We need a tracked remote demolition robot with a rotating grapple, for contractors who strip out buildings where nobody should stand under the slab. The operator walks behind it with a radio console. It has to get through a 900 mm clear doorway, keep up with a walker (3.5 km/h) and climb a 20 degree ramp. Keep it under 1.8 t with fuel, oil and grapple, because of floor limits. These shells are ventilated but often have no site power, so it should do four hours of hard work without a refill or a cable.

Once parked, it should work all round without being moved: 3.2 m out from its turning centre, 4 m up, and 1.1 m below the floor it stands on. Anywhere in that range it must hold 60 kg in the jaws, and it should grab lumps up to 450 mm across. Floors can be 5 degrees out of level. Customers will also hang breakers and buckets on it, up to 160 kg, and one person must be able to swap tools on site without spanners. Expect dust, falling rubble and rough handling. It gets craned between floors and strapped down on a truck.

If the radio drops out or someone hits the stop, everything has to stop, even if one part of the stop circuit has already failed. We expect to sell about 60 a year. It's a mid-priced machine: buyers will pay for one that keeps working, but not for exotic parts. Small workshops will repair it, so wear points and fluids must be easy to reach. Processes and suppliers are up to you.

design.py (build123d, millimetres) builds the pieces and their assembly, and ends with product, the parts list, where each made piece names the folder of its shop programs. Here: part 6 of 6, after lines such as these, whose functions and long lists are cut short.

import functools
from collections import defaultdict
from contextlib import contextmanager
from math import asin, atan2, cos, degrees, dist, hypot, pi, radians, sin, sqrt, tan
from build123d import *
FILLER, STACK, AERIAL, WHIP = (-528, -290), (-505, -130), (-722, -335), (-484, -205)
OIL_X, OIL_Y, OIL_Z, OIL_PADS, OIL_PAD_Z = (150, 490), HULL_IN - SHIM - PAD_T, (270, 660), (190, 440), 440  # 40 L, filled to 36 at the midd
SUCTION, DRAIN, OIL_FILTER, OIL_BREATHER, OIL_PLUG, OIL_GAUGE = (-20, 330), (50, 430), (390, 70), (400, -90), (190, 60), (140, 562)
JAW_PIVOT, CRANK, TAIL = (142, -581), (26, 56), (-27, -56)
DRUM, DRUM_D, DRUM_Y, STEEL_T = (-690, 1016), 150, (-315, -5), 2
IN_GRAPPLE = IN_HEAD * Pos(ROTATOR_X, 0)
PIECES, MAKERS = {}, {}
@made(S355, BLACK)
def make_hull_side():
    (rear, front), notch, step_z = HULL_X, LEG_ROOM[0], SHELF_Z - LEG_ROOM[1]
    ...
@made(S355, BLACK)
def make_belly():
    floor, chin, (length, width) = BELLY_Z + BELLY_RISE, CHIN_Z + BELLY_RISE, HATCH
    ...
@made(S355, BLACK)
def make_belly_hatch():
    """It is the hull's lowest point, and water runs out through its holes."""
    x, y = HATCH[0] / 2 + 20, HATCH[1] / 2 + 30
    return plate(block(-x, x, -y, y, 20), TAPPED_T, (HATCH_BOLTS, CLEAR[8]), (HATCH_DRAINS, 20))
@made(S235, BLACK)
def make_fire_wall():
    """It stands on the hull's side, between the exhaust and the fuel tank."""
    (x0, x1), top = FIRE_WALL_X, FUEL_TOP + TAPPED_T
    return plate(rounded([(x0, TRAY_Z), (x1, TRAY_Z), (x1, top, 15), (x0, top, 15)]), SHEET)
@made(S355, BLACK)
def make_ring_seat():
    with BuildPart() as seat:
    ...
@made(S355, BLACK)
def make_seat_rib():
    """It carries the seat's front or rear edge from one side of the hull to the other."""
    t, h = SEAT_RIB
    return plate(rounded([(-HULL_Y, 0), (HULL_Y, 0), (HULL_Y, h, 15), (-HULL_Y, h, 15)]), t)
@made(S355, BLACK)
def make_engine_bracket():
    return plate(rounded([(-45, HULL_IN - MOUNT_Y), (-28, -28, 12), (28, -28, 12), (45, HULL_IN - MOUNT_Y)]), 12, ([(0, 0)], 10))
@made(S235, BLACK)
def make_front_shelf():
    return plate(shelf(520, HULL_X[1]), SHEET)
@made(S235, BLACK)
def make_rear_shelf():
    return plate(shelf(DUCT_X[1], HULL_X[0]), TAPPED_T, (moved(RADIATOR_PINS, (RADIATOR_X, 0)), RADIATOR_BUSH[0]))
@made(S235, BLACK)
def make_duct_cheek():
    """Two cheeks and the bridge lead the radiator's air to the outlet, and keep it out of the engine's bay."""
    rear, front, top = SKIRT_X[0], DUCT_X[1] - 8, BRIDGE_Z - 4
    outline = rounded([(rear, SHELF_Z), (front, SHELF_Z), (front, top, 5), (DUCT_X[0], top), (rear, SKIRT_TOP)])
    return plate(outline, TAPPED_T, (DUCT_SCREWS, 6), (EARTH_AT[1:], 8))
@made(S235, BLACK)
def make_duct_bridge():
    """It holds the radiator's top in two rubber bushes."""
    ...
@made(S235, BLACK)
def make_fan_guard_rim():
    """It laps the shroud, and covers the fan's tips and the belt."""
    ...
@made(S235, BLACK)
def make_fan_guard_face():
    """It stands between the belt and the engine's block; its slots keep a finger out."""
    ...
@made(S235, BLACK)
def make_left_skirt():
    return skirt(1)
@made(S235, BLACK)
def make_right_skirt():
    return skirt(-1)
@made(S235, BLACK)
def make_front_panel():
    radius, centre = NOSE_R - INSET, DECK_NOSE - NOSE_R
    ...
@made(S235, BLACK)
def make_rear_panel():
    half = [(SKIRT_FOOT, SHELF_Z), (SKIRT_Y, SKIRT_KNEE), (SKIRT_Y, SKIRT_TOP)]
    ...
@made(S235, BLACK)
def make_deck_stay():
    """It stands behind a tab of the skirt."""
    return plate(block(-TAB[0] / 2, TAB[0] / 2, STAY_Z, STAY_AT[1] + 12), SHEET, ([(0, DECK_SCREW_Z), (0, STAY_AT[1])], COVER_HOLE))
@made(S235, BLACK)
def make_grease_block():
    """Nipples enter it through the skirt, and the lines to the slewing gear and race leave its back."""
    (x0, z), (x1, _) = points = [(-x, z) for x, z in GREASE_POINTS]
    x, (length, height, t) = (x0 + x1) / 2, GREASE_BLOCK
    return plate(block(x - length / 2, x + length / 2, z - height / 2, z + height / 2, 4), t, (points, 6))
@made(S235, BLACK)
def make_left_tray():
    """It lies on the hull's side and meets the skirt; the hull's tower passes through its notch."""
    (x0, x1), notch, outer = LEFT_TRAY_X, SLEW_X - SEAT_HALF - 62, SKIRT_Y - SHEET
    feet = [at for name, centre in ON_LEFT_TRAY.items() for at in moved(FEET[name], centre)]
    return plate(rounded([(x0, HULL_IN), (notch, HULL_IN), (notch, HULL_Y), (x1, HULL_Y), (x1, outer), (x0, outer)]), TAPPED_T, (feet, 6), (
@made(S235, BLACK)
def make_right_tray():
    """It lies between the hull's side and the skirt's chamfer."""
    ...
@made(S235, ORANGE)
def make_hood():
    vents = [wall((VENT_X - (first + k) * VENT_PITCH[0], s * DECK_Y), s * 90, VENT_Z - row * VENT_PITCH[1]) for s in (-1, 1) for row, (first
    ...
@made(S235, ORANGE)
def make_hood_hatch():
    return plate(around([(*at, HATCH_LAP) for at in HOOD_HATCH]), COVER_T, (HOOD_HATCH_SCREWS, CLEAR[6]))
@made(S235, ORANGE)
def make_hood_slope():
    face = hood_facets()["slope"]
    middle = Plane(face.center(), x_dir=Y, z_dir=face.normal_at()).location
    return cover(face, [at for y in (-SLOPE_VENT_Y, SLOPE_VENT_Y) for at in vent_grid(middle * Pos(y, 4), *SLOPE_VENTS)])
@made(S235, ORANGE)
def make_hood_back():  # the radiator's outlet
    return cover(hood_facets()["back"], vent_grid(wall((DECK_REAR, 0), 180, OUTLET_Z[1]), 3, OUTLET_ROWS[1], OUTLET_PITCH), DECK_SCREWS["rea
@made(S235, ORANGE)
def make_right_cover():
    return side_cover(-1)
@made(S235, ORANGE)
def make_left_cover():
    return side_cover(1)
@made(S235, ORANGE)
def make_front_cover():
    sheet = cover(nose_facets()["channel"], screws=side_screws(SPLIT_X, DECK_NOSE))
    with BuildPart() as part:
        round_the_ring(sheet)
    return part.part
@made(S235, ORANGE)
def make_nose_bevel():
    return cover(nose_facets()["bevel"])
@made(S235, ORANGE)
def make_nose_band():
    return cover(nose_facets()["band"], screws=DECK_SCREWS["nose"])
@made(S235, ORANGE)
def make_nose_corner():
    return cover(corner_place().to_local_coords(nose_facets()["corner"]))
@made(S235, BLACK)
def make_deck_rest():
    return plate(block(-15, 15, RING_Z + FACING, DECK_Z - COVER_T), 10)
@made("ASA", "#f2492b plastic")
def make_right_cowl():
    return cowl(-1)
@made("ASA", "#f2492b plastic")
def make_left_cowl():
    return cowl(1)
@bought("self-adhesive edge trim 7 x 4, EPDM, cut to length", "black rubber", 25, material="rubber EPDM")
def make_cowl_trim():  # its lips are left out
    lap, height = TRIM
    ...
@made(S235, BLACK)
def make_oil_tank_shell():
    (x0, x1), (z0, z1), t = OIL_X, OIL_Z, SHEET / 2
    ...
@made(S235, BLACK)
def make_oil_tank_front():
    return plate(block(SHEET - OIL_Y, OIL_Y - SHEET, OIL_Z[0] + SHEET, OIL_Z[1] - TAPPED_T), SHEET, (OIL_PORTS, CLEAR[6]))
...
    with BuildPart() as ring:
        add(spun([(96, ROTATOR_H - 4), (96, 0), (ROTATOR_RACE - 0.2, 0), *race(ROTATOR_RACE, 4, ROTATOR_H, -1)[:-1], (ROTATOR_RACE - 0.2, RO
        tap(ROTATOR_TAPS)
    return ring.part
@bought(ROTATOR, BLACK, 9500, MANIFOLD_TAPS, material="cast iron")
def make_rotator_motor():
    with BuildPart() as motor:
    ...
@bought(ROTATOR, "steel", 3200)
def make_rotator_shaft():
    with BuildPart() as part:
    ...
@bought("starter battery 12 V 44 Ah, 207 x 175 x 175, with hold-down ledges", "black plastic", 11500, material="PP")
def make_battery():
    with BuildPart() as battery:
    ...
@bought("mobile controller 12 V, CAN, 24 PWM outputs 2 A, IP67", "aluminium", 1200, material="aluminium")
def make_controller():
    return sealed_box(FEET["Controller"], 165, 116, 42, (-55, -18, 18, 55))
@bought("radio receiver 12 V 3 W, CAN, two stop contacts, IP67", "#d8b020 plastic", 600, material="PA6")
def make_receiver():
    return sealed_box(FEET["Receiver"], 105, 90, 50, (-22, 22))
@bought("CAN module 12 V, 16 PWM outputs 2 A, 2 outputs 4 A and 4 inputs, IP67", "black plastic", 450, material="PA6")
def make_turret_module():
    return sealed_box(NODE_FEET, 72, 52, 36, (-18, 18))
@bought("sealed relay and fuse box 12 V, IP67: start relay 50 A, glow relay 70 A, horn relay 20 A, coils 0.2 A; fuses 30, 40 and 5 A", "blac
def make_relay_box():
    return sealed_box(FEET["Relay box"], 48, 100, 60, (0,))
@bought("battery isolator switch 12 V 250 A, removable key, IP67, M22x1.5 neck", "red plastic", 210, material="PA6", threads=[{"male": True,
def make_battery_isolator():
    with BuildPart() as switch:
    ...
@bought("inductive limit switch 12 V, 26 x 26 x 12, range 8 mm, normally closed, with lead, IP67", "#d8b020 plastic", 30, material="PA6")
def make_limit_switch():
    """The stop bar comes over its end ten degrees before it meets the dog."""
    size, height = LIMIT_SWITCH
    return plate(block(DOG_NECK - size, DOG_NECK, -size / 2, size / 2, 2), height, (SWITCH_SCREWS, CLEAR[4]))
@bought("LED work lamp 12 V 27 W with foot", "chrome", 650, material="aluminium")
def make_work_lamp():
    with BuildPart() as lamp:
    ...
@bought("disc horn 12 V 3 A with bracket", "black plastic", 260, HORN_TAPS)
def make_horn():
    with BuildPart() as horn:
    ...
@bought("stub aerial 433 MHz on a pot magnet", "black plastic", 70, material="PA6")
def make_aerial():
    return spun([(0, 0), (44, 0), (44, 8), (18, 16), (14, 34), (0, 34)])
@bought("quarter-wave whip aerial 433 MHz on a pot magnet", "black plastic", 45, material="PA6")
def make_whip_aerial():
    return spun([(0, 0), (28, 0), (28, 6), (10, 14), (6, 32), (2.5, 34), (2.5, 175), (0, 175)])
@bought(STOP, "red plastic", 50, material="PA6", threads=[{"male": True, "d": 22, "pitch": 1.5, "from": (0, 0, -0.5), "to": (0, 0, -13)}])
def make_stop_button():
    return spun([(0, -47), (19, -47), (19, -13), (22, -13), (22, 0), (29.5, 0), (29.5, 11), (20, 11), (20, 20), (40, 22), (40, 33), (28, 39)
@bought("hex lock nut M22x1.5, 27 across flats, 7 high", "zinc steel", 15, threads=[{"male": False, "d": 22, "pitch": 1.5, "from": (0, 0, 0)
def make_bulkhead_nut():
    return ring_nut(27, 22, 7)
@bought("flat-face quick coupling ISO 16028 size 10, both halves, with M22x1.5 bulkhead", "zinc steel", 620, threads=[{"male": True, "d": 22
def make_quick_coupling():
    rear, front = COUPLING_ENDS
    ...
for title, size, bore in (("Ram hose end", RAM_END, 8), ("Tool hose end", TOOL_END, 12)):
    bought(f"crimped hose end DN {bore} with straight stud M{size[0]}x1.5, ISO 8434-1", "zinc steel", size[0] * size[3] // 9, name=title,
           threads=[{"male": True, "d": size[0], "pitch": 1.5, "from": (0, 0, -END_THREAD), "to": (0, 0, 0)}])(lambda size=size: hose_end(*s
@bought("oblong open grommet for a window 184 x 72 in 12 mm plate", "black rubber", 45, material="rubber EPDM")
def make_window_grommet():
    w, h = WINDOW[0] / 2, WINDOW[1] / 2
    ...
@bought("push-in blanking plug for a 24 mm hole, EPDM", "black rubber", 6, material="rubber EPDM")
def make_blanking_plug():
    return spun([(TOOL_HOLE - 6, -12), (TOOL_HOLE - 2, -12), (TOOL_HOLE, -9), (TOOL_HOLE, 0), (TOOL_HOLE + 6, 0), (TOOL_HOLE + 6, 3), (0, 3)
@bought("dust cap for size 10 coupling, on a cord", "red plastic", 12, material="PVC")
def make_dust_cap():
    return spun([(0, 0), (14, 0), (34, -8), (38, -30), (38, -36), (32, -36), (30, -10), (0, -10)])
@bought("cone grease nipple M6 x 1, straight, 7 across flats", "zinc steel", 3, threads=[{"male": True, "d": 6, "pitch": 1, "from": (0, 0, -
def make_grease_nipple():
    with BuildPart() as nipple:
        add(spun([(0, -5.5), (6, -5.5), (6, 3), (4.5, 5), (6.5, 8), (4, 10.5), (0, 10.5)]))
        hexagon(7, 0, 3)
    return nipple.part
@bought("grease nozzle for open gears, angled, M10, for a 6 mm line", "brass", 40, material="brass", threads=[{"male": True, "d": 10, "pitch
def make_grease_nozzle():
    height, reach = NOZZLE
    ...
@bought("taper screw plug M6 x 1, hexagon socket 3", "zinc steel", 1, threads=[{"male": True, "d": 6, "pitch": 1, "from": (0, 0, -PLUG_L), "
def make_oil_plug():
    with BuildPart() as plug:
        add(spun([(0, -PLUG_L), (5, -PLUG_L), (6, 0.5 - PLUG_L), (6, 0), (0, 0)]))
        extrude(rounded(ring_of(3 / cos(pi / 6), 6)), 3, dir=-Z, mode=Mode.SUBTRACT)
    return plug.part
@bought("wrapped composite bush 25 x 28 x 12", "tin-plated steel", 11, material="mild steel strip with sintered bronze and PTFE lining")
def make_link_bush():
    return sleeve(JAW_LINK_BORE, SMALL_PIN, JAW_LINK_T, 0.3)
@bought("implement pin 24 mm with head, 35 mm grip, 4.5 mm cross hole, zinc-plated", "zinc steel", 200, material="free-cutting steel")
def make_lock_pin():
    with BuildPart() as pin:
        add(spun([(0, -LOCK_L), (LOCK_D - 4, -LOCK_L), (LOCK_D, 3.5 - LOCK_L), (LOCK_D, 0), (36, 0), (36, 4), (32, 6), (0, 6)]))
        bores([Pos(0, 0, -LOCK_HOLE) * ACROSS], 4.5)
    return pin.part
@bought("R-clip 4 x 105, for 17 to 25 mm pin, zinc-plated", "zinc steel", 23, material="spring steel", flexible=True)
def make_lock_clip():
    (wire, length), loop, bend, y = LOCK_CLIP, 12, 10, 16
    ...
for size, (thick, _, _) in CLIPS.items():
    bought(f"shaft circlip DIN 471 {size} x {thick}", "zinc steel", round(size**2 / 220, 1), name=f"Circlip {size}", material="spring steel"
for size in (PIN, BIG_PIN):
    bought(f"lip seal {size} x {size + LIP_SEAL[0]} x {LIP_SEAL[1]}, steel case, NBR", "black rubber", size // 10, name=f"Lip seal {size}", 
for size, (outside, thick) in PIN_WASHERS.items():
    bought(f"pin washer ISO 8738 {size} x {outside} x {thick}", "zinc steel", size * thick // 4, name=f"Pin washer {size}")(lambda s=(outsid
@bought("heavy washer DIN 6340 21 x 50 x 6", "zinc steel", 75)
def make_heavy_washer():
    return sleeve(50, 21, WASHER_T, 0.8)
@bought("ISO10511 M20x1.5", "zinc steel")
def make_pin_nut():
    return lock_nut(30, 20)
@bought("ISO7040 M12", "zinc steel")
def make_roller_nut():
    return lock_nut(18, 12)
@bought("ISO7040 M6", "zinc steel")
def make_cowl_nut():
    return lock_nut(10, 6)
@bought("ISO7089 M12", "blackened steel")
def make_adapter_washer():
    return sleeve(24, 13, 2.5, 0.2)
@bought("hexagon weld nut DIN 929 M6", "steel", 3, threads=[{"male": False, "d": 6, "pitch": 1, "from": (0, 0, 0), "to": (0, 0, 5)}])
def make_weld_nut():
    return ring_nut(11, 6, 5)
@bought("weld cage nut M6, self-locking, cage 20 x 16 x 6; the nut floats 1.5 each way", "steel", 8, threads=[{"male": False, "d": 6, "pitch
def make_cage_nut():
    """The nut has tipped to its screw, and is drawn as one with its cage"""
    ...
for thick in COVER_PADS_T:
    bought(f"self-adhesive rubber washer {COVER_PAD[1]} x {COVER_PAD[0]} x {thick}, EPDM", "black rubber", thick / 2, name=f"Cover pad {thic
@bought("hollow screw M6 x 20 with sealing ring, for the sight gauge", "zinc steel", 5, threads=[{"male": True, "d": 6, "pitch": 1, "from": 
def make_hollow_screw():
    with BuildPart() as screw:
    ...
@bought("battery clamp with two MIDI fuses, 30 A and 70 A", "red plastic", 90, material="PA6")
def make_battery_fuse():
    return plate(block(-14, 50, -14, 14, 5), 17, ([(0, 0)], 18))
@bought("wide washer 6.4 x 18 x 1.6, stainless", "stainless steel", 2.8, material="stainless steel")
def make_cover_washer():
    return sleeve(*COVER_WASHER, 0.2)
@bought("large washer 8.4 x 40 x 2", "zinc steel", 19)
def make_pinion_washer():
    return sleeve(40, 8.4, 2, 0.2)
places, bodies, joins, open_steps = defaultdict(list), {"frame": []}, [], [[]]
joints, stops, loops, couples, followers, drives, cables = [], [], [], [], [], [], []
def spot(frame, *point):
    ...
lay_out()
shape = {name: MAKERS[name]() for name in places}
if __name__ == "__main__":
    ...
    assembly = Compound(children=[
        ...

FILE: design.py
        *[at * shape["Bolt M10x30 black"] for at in places["Bolt M10x30 black"]],  # Bolt M10x30 black
        *[at * shape["Tensioner"] for at in places["Tensioner"]],  # Tensioner
        *[at * shape["Roller"] for at in places["Roller"]],  # Roller
        *[at * shape["Bush 30"] for at in places["Bush 30"]],  # Bush 30
        *[at * shape["Lip seal 30"] for at in places["Lip seal 30"]],  # Lip seal 30
        *[at * shape["Roller axle"] for at in places["Roller axle"]],  # Roller axle
        *[at * shape["Oil plug"] for at in places["Oil plug"]],  # Oil plug
        *[at * shape["Bolt M12x150 black"] for at in places["Bolt M12x150 black"]],  # Bolt M12x150 black
        *[at * shape["Roller nut"] for at in places["Roller nut"]],  # Roller nut
        *[at * shape["Yoke bridge"] for at in places["Yoke bridge"]],  # Yoke bridge
        *[at * shape["Yoke arm"] for at in places["Yoke arm"]],  # Yoke arm
        *[at * shape["Idler"] for at in places["Idler"]],  # Idler
        *[at * shape["Idler axle"] for at in places["Idler axle"]],  # Idler axle
        *[at * shape["Rubber track"] for at in places["Rubber track"]],  # Rubber track
        *[at * shape["Track cover"] for at in places["Track cover"]],  # Track cover
        *[at * shape["Button screw M6x12 black"] for at in places["Button screw M6x12 black"]],  # Button screw M6x12 black
        *[at * shape["Bush 40"] for at in places["Bush 40"]],  # Bush 40
        *[at * shape["Lip seal 40"] for at in places["Lip seal 40"]],  # Lip seal 40
        *[at * shape["Grease nipple"] for at in places["Grease nipple"]],  # Grease nipple
        *[at * shape["Leg cylinder barrel"] for at in places["Leg cylinder barrel"]],  # Leg cylinder barrel
        *[at * shape["Leg cylinder rod"] for at in places["Leg cylinder rod"]],  # Leg cylinder rod
        *[at * shape["Bracket pin"] for at in places["Bracket pin"]],  # Bracket pin
        *[at * shape["Circlip 30"] for at in places["Circlip 30"]],  # Circlip 30
        *[at * shape["Foot plate"] for at in places["Foot plate"]],  # Foot plate
        *[at * shape["Leg belly"] for at in places["Leg belly"]],  # Leg belly
        *[at * shape["Leg side"] for at in places["Leg side"]],  # Leg side
        *[at * shape["Lifting lug"] for at in places["Lifting lug"]],  # Lifting lug
        *[at * shape["Leg back"] for at in places["Leg back"]],  # Leg back
        *[at * shape["Leg boss"] for at in places["Leg boss"]],  # Leg boss
        *[at * shape["Hip doubler"] for at in places["Hip doubler"]],  # Hip doubler
        *[at * shape["Button screw M6x8"] for at in places["Button screw M6x8"]],  # Button screw M6x8
        *[at * shape["Foot boss"] for at in places["Foot boss"]],  # Foot boss
        *[at * shape["Foot pad"] for at in places["Foot pad"]],  # Foot pad
        *[at * shape["Pad sleeve"] for at in places["Pad sleeve"]],  # Pad sleeve
        *[at * shape["Bolt M8x25"] for at in places["Bolt M8x25"]],  # Bolt M8x25
        *[at * shape["Leg pin"] for at in places["Leg pin"]],  # Leg pin
        *[at * shape["Pin washer 40"] for at in places["Pin washer 40"]],  # Pin washer 40
        *[at * shape["Circlip 40"] for at in places["Circlip 40"]],  # Circlip 40
        *[at * shape["Foot pin"] for at in places["Foot pin"]],  # Foot pin
        *[at * shape["Pin washer 30"] for at in places["Pin washer 30"]],  # Pin washer 30
        *[at * shape["Leg cover top"] for at in places["Leg cover top"]],  # Leg cover top
        *[at * shape["Leg cover side"] for at in places["Leg cover side"]],  # Leg cover side
        *[at * shape["Cover spacer"] for at in places["Cover spacer"]],  # Cover spacer
        *[at * shape["Cover pin"] for at in places["Cover pin"]],  # Cover pin
        *[at * shape["Circlip 10"] for at in places["Circlip 10"]],  # Circlip 10
        *[at * shape["Grease nozzle"] for at in places["Grease nozzle"]],  # Grease nozzle
        *[at * shape["Outer slew ring"] for at in places["Outer slew ring"]],  # Outer slew ring
        *[at * shape["Inner slew ring"] for at in places["Inner slew ring"]],  # Inner slew ring
        *[at * shape["Cap screw M12x50"] for at in places["Cap screw M12x50"]],  # Cap screw M12x50
        *[at * shape["Swivel housing"] for at in places["Swivel housing"]],  # Swivel housing
        *[at * shape["Swivel spindle"] for at in places["Swivel spindle"]],  # Swivel spindle
        *[at * shape["Cap screw M10x30"] for at in places["Cap screw M10x30"]],  # Cap screw M10x30
        *[at * shape["Slew motor"] for at in places["Slew motor"]],  # Slew motor
        *[at * shape["Slew shaft"] for at in places["Slew shaft"]],  # Slew shaft
        *[at * shape["Slew pinion"] for at in places["Slew pinion"]],  # Slew pinion
        *[at * shape["Pinion washer"] for at in places["Pinion washer"]],  # Pinion washer
        *[at * shape["Bolt M8x20"] for at in places["Bolt M8x20"]],  # Bolt M8x20
        *[at * shape["Cap screw M12x35"] for at in places["Cap screw M12x35"]],  # Cap screw M12x35
        *[at * shape["Engine mount"] for at in places["Engine mount"]],  # Engine mount
        *[at * shape["Engine"] for at in places["Engine"]],  # Engine
        *[at * shape["Pump"] for at in places["Pump"]],  # Pump
        *[at * shape["Bolt M10x30"] for at in places["Bolt M10x30"]],  # Bolt M10x30
        *[at * shape["Speed actuator"] for at in places["Speed actuator"]],  # Speed actuator
        *[at * shape["Cap screw M6x16"] for at in places["Cap screw M6x16"]],  # Cap screw M6x16
        *[at * shape["Radiator bush"] for at in places["Radiator bush"]],  # Radiator bush
        *[at * shape["Radiator"] for at in places["Radiator"]],  # Radiator
        *[at * shape["Duct bridge"] for at in places["Duct bridge"]],  # Duct bridge
        *[at * shape["Fan guard rim"] for at in places["Fan guard rim"]],  # Fan guard rim
        *[at * shape["Fan guard face"] for at in places["Fan guard face"]],  # Fan guard face
        *[at * shape["Button screw M6x12"] for at in places["Button screw M6x12"]],  # Button screw M6x12
        *[at * shape["Cap screw M6x8"] for at in places["Cap screw M6x8"]],  # Cap screw M6x8
        *[at * shape["Bolt M8x10"] for at in places["Bolt M8x10"]],  # Bolt M8x10
        *[at * shape["Battery isolator"] for at in places["Battery isolator"]],  # Battery isolator
        *[at * shape["Bulkhead nut"] for at in places["Bulkhead nut"]],  # Bulkhead nut
        *[at * shape["Battery"] for at in places["Battery"]],  # Battery
        *[at * shape["Air cleaner"] for at in places["Air cleaner"]],  # Air cleaner
        *[at * shape["Controller"] for at in places["Controller"]],  # Controller
        *[at * shape["Fuel filter"] for at in places["Fuel filter"]],  # Fuel filter
        *[at * shape["Relay box"] for at in places["Relay box"]],  # Relay box
        *[at * shape["Board case"] for at in places["Board case"]],  # Board case
        *[at * shape["Battery fuse"] for at in places["Battery fuse"]],  # Battery fuse
        *[at * shape["Receiver"] for at in places["Receiver"]],  # Receiver
        *[at * shape["Main valve bank"] for at in places["Main valve bank"]],  # Main valve bank
        *[at * shape["Stop board"] for at in places["Stop board"]],  # Stop board
        *[at * shape["Cap screw M3x6"] for at in places["Cap screw M3x6"]],  # Cap screw M3x6
        *[at * shape["Case lid"] for at in places["Case lid"]],  # Case lid
        *[at * shape["Cap screw M4x16"] for at in places["Cap screw M4x16"]],  # Cap screw M4x16
        *[at * shape["Horn"] for at in places["Horn"]],  # Horn
        *[at * shape["Belly hatch"] for at in places["Belly hatch"]],  # Belly hatch
        *[at * shape["Bolt M8x16"] for at in places["Bolt M8x16"]],  # Bolt M8x16
        *[at * shape["Bracket grille"] for at in places["Bracket grille"]],  # Bracket grille
        *[at * shape["Turret base"] for at in places["Turret base"]],  # Turret base
        *[at * shape["Turret lug"] for at in places["Turret lug"]],  # Turret lug
        *[at * shape["Lug boss"] for at in places["Lug boss"]],  # Lug boss
        *[at * shape["Turret cheek"] for at in places["Turret cheek"]],  # Turret cheek
        *[at * shape["Turret cradle"] for at in places["Turret cradle"]],  # Turret cradle
        *[at * shape["Fork boss"] for at in places["Fork boss"]],  # Fork boss
        *[at * shape["Long boss"] for at in places["Long boss"]],  # Long boss
        *[at * shape["Cowl post"] for at in places["Cowl post"]],  # Cowl post
        *[at * shape["Cap screw M12x40"] for at in places["Cap screw M12x40"]],  # Cap screw M12x40
        *[at * shape["Swivel driver"] for at in places["Swivel driver"]],  # Swivel driver
        *[at * shape["Blanking plug"] for at in places["Blanking plug"]],  # Blanking plug
        *[at * shape["Boom 1 front"] for at in places["Boom 1 front"]],  # Boom 1 front
        *[at * shape["Grease pipe"] for at in places["Grease pipe"]],  # Grease pipe
        *[at * shape["Boom 1 side"] for at in places["Boom 1 side"]],  # Boom 1 side
        *[at * shape["Knee cheek"] for at in places["Knee cheek"]],  # Knee cheek
        *[at * shape["Pivot tube"] for at in places["Pivot tube"]],  # Pivot tube
        *[at * shape["Boom 1 back"] for at in places["Boom 1 back"]],  # Boom 1 back
        *[at * shape["Stop dog"] for at in places["Stop dog"]],  # Stop dog
        *[at * shape["Short boss"] for at in places["Short boss"]],  # Short boss
        *[at * shape["Clamp post"] for at in places["Clamp post"]],  # Clamp post
        *[at * shape["Limit switch"] for at in places["Limit switch"]],  # Limit switch
        *[at * shape["Cap screw M4x20"] for at in places["Cap screw M4x20"]],  # Cap screw M4x20
        *[at * shape["Boom pin"] for at in places["Boom pin"]],  # Boom pin
        *[at * shape["Heavy washer"] for at in places["Heavy washer"]],  # Heavy washer
        *[at * shape["Pin nut"] for at in places["Pin nut"]],  # Pin nut
        *[at * shape["Boom cylinder barrel"] for at in places["Boom cylinder barrel"]],  # Boom cylinder barrel
        *[at * shape["Boom cylinder rod"] for at in places["Boom cylinder rod"]],  # Boom cylinder rod
        *[at * shape["Ram hose end"] for at in places["Ram hose end"]],  # Ram hose end
        *[at * shape["Long pin"] for at in places["Long pin"]],  # Long pin
        *[at * shape["Short pin"] for at in places["Short pin"]],  # Short pin
        *[at * shape["Boom 2 side"] for at in places["Boom 2 side"]],  # Boom 2 side
        *[at * shape["Anchor cheek"] for at in places["Anchor cheek"]],  # Anchor cheek
        *[at * shape["Boom 2 top"] for at in places["Boom 2 top"]],  # Boom 2 top
        *[at * shape["Boom 2 bottom"] for at in places["Boom 2 bottom"]],  # Boom 2 bottom
        *[at * shape["Boom 2 belly"] for at in places["Boom 2 belly"]],  # Boom 2 belly
        *[at * shape["Stop bar"] for at in places["Stop bar"]],  # Stop bar
        *[at * shape["Root fork"] for at in places["Root fork"]],  # Root fork
        *[at * shape["Tip fork"] for at in places["Tip fork"]],  # Tip fork
        *[at * shape["Middle boss"] for at in places["Middle boss"]],  # Middle boss
        *[at * shape["Coupling bracket"] for at in places["Coupling bracket"]],  # Coupling bracket
        *[at * shape["Deflector"] for at in places["Deflector"]],  # Deflector
        *[at * shape["Coupling guard"] for at in places["Coupling guard"]],  # Coupling guard
        *[at * shape["Quick coupling"] for at in places["Quick coupling"]],  # Quick coupling
        *[at * shape["Lift cylinder barrel"] for at in places["Lift cylinder barrel"]],  # Lift cylinder barrel
        *[at * shape["Lift cylinder rod"] for at in places["Lift cylinder rod"]],  # Lift cylinder rod
        *[at * shape["Lift barrel guard"] for at in places["Lift barrel guard"]],  # Lift barrel guard
        *[at * shape["Button screw M5x8 black"] for at in places["Button screw M5x8 black"]],  # Button screw M5x8 black
        *[at * shape["Lift rod guard"] for at in places["Lift rod guard"]],  # Lift rod guard
        *[at * shape["Lift guard ear"] for at in places["Lift guard ear"]],  # Lift guard ear
        *[at * shape["Boom 3 side"] for at in places["Boom 3 side"]],  # Boom 3 side
        *[at * shape["Lever cheek"] for at in places["Lever cheek"]],  # Lever cheek
        *[at * shape["Tilt cheek"] for at in places["Tilt cheek"]],  # Tilt cheek
        *[at * shape["Link tube"] for at in places["Link tube"]],  # Link tube
        *[at * shape["Boom 3 rib"] for at in places["Boom 3 rib"]],  # Boom 3 rib
        *[at * shape["Boom 3 top"] for at in places["Boom 3 top"]],  # Boom 3 top
        *[at * shape["Boom 3 bottom"] for at in places["Boom 3 bottom"]],  # Boom 3 bottom
        *[at * shape["Reach cylinder barrel"] for at in places["Reach cylinder barrel"]],  # Reach cylinder barrel
        *[at * shape["Reach cylinder rod"] for at in places["Reach cylinder rod"]],  # Reach cylinder rod
        *[at * shape["Reach barrel guard"] for at in places["Reach barrel guard"]],  # Reach barrel guard
        *[at * shape["Guard ear"] for at in places["Guard ear"]],  # Guard ear
        *[at * shape["Reach rod guard"] for at in places["Reach rod guard"]],  # Reach rod guard
        *[at * shape["Hitch side"] for at in places["Hitch side"]],  # Hitch side
        *[at * shape["Hitch bar"] for at in places["Hitch bar"]],  # Hitch bar
        *[at * shape["Trunnion"] for at in places["Trunnion"]],  # Trunnion
        *[at * shape["Hitch pin"] for at in places["Hitch pin"]],  # Hitch pin
        *[at * shape["Link side"] for at in places["Link side"]],  # Link side
        *[at * shape["Link web"] for at in places["Link web"]],  # Link web
        *[at * shape["Link pin"] for at in places["Link pin"]],  # Link pin
        *[at * shape["Bolt M6x30"] for at in places["Bolt M6x30"]],  # Bolt M6x30
        *[at * shape["Tilt cylinder barrel"] for at in places["Tilt cylinder barrel"]],  # Tilt cylinder barrel
        *[at * shape["Tilt cylinder rod"] for at in places["Tilt cylinder rod"]],  # Tilt cylinder rod
        *[at * shape["Tilt rod guard"] for at in places["Tilt rod guard"]],  # Tilt rod guard
        *[at * shape["Tilt barrel guard"] for at in places["Tilt barrel guard"]],  # Tilt barrel guard
        *[at * shape["Tilt pin"] for at in places["Tilt pin"]],  # Tilt pin
        *[at * shape["Rocker"] for at in places["Rocker"]],  # Rocker
        *[at * shape["Rocker boss"] for at in places["Rocker boss"]],  # Rocker boss
        *[at * shape["Hose clamp"] for at in places["Hose clamp"]],  # Hose clamp
        *[at * shape["Tool hose liner"] for at in places["Tool hose liner"]],  # Tool hose liner
        *[at * shape["Ram hose liner"] for at in places["Ram hose liner"]],  # Ram hose liner
        *[at * shape["Cap screw M8x20"] for at in places["Cap screw M8x20"]],  # Cap screw M8x20
        *[at * shape["Turret module"] for at in places["Turret module"]],  # Turret module
        *[at * shape["Valve bank"] for at in places["Valve bank"]],  # Valve bank
        *[at * shape["Cap screw M6x20"] for at in places["Cap screw M6x20"]],  # Cap screw M6x20
        *[at * shape["Work lamp"] for at in places["Work lamp"]],  # Work lamp
        *[at * shape["Cowl tab"] for at in places["Cowl tab"]],  # Cowl tab
        *[at * shape["Right cowl"] for at in places["Right cowl"]],  # Right cowl
        *[at * shape["Cowl trim"] for at in places["Cowl trim"]],  # Cowl trim
        *[at * shape["Cover washer"] for at in places["Cover washer"]],  # Cover washer
        *[at * shape["Button screw M6x16"] for at in places["Button screw M6x16"]],  # Button screw M6x16
        *[at * shape["Cowl nut"] for at in places["Cowl nut"]],  # Cowl nut
        *[at * shape["Left cowl"] for at in places["Left cowl"]],  # Left cowl
        *[at * shape["Front cover"] for at in places["Front cover"]],  # Front cover
        *[at * shape["Nose corner"] for at in places["Nose corner"]],  # Nose corner
        *[at * shape["Nose band"] for at in places["Nose band"]],  # Nose band
        *[at * shape["Nose bevel"] for at in places["Nose bevel"]],  # Nose bevel
        *[at * shape["Right cover"] for at in places["Right cover"]],  # Right cover
        *[at * shape["Left cover"] for at in places["Left cover"]],  # Left cover
        *[at * shape["Hood"] for at in places["Hood"]],  # Hood
        *[at * shape["Hood slope"] for at in places["Hood slope"]],  # Hood slope
        *[at * shape["Hood back"] for at in places["Hood back"]],  # Hood back
        *[at * shape["Stop button"] for at in places["Stop button"]],  # Stop button
        *[at * shape["Hood hatch"] for at in places["Hood hatch"]],  # Hood hatch
        *[at * shape["Aerial"] for at in places["Aerial"]],  # Aerial
        *[at * shape["Whip aerial"] for at in places["Whip aerial"]],  # Whip aerial
        *[at * shape["Button screw M6x20"] for at in places["Button screw M6x20"]],  # Button screw M6x20
        *[at * shape["Fuel cap"] for at in places["Fuel cap"]],  # Fuel cap
        *[at * shape["Exhaust clamp"] for at in places["Exhaust clamp"]],  # Exhaust clamp
        *[at * shape["Silencer drum"] for at in places["Silencer drum"]],  # Silencer drum
        *[at * shape["Inlet pipe"] for at in places["Inlet pipe"]],  # Inlet pipe
        *[at * shape["Silencer foot"] for at in places["Silencer foot"]],  # Silencer foot
        *[at * shape["Transfer pipe"] for at in places["Transfer pipe"]],  # Transfer pipe
        *[at * shape["Inlet baffle"] for at in places["Inlet baffle"]],  # Inlet baffle
        *[at * shape["Outlet baffle"] for at in places["Outlet baffle"]],  # Outlet baffle
        *[at * shape["Shield stay"] for at in places["Shield stay"]],  # Shield stay
        *[at * shape["Silencer outlet end"] for at in places["Silencer outlet end"]],  # Silencer outlet end
        *[at * shape["Silencer blind end"] for at in places["Silencer blind end"]],  # Silencer blind end
        *[at * shape["Tail pipe"] for at in places["Tail pipe"]],  # Tail pipe
        *[at * shape["Heat shield"] for at in places["Heat shield"]],  # Heat shield
        *[at * shape["Shield nose"] for at in places["Shield nose"]],  # Shield nose
        *[at * shape["Shield cheek"] for at in places["Shield cheek"]],  # Shield cheek
        *[at * shape["Head floor"] for at in places["Head floor"]],  # Head floor
        *[at * shape["Head side"] for at in places["Head side"]],  # Head side
        *[at * shape["Head bar"] for at in places["Head bar"]],  # Head bar
        *[at * shape["Head strip"] for at in places["Head strip"]],  # Head strip
        *[at * shape["Head top"] for at in places["Head top"]],  # Head top
        *[at * shape["Outer rotator ring"] for at in places["Outer rotator ring"]],  # Outer rotator ring
        *[at * shape["Inner rotator ring"] for at in places["Inner rotator ring"]],  # Inner rotator ring
        *[at * shape["Cap screw M10x50"] for at in places["Cap screw M10x50"]],  # Cap screw M10x50
        *[at * shape["Rotator motor"] for at in places["Rotator motor"]],  # Rotator motor
        *[at * shape["Rotator shaft"] for at in places["Rotator shaft"]],  # Rotator shaft
        *[at * shape["Cap screw M10x25"] for at in places["Cap screw M10x25"]],  # Cap screw M10x25
        *[at * shape["Tool hose end"] for at in places["Tool hose end"]],  # Tool hose end
        *[at * shape["Body top"] for at in places["Body top"]],  # Body top
        *[at * shape["Body side"] for at in places["Body side"]],  # Body side
        *[at * shape["Body lip"] for at in places["Body lip"]],  # Body lip
        *[at * shape["Body boss"] for at in places["Body boss"]],  # Body boss
        *[at * shape["Jaw shell"] for at in places["Jaw shell"]],  # Jaw shell
        *[at * shape["Jaw edge"] for at in places["Jaw edge"]],  # Jaw edge
        *[at * shape["Jaw rib"] for at in places["Jaw rib"]],  # Jaw rib
        *[at * shape["Jaw boss"] for at in places["Jaw boss"]],  # Jaw boss
        *[at * shape["Jaw stiffener"] for at in places["Jaw stiffener"]],  # Jaw stiffener
        *[at * shape["Jaw tube"] for at in places["Jaw tube"]],  # Jaw tube
        *[at * shape["Jaw cheek"] for at in places["Jaw cheek"]],  # Jaw cheek
        *[at * shape["Jaw cylinder barrel"] for at in places["Jaw cylinder barrel"]],  # Jaw cylinder barrel
        *[at * shape["Jaw cylinder rod"] for at in places["Jaw cylinder rod"]],  # Jaw cylinder rod
        *[at * shape["Jaw link"] for at in places["Jaw link"]],  # Jaw link
        *[at * shape["Link bush"] for at in places["Link bush"]],  # Link bush
        *[at * shape["Jaw link pin"] for at in places["Jaw link pin"]],  # Jaw link pin
        *[at * shape["Circlip 25"] for at in places["Circlip 25"]],  # Circlip 25
        *[at * shape["Crank pin"] for at in places["Crank pin"]],  # Crank pin
        *[at * shape["Jaw pin"] for at in places["Jaw pin"]],  # Jaw pin
        *[at * shape["Adapter plate"] for at in places["Adapter plate"]],  # Adapter plate
        *[at * shape["Hook plate"] for at in places["Hook plate"]],  # Hook plate
        *[at * shape["Hitch seat"] for at in places["Hitch seat"]],  # Hitch seat
        *[at * shape["Hook gusset"] for at in places["Hook gusset"]],  # Hook gusset
        *[at * shape["Adapter washer"] for at in places["Adapter washer"]],  # Adapter washer
        *[at * shape["Bolt M12x30 black"] for at in places["Bolt M12x30 black"]],  # Bolt M12x30 black
        *[at * shape["Latch"] for at in places["Latch"]],  # Latch
        *[at * shape["Latch stub"] for at in places["Latch stub"]],  # Latch stub
        *[at * shape["Latch grip"] for at in places["Latch grip"]],  # Latch grip
        *[at * shape["Lock pin"] for at in places["Lock pin"]],  # Lock pin
        *[at * shape["Lock clip"] for at in places["Lock clip"]],  # Lock clip
        *[at * shape["Dust cap"] for at in places["Dust cap"]],  # Dust cap
    ])
    product = {
        "name": "HCR120C tracked remote demolition robot with rotating grapple",
        "yearly": 60,
        "pieces": {name: PIECES[name] for name in places},
        "bodies": bodies, "joins": joins, "joints": joints, "stops": stops, "loops": loops, "couples": couples, "followers": followers, "drives": drives, "cables": cables, "order": open_steps[0],
        "tools": [{"on": "Jaw edge-1", "at": spot(IN_GRAPPLE, 0, JAW_PIVOT[1] - 280), "payload_kg": 60}],  # in the jaws; grapple and adapter weigh 129 kg, and a tool may weigh 160
        "show": [
            {"move": {"slew": -35, "boom 1": -25, "boom 2": 0, "boom 3": 25, "front jaw": 50}, "seconds": 1.4},
            {"move": {"boom 1": -42, "boom 2": 0, "boom 3": 25, "tilt": 14, "rotator": 90}, "seconds": 1.2},
            {"move": {"front jaw": 4}, "seconds": 0.6},
            {"move": {"slew": 40, "boom 1": -15, "boom 2": 15, "boom 3": 50, "tilt": -40, "rotator": 0}, "seconds": 1.6},
            {"move": {"front jaw": 50}, "seconds": 0.5},
            {"move": {"slew": 0, "boom 1": 0, "boom 2": 0, "boom 3": 0, "tilt": 0, "front jaw": 0, "left track": 360, "right track": 360}, "seconds": 1.4},
        ],
        "spec": {"grams": 1629000, "volts": 12,
                 "flows": [{"of": "hydraulic oil", "bar": 0.2, "in": [*OIL_FILTER, OIL_Z[1] - FILTER_BOWL[1] - 20], "out": [OIL_X[0] - 40, *SUCTION], "bore": 25},
                           {"of": "exhaust gas", "bar": 0.1, "in": [*STACK, INLET_LINE[0][1] + 10], "out": [DRUM[0], DRUM_Y[0] - 85, DRUM[1]], "bore": 30}]},
    }
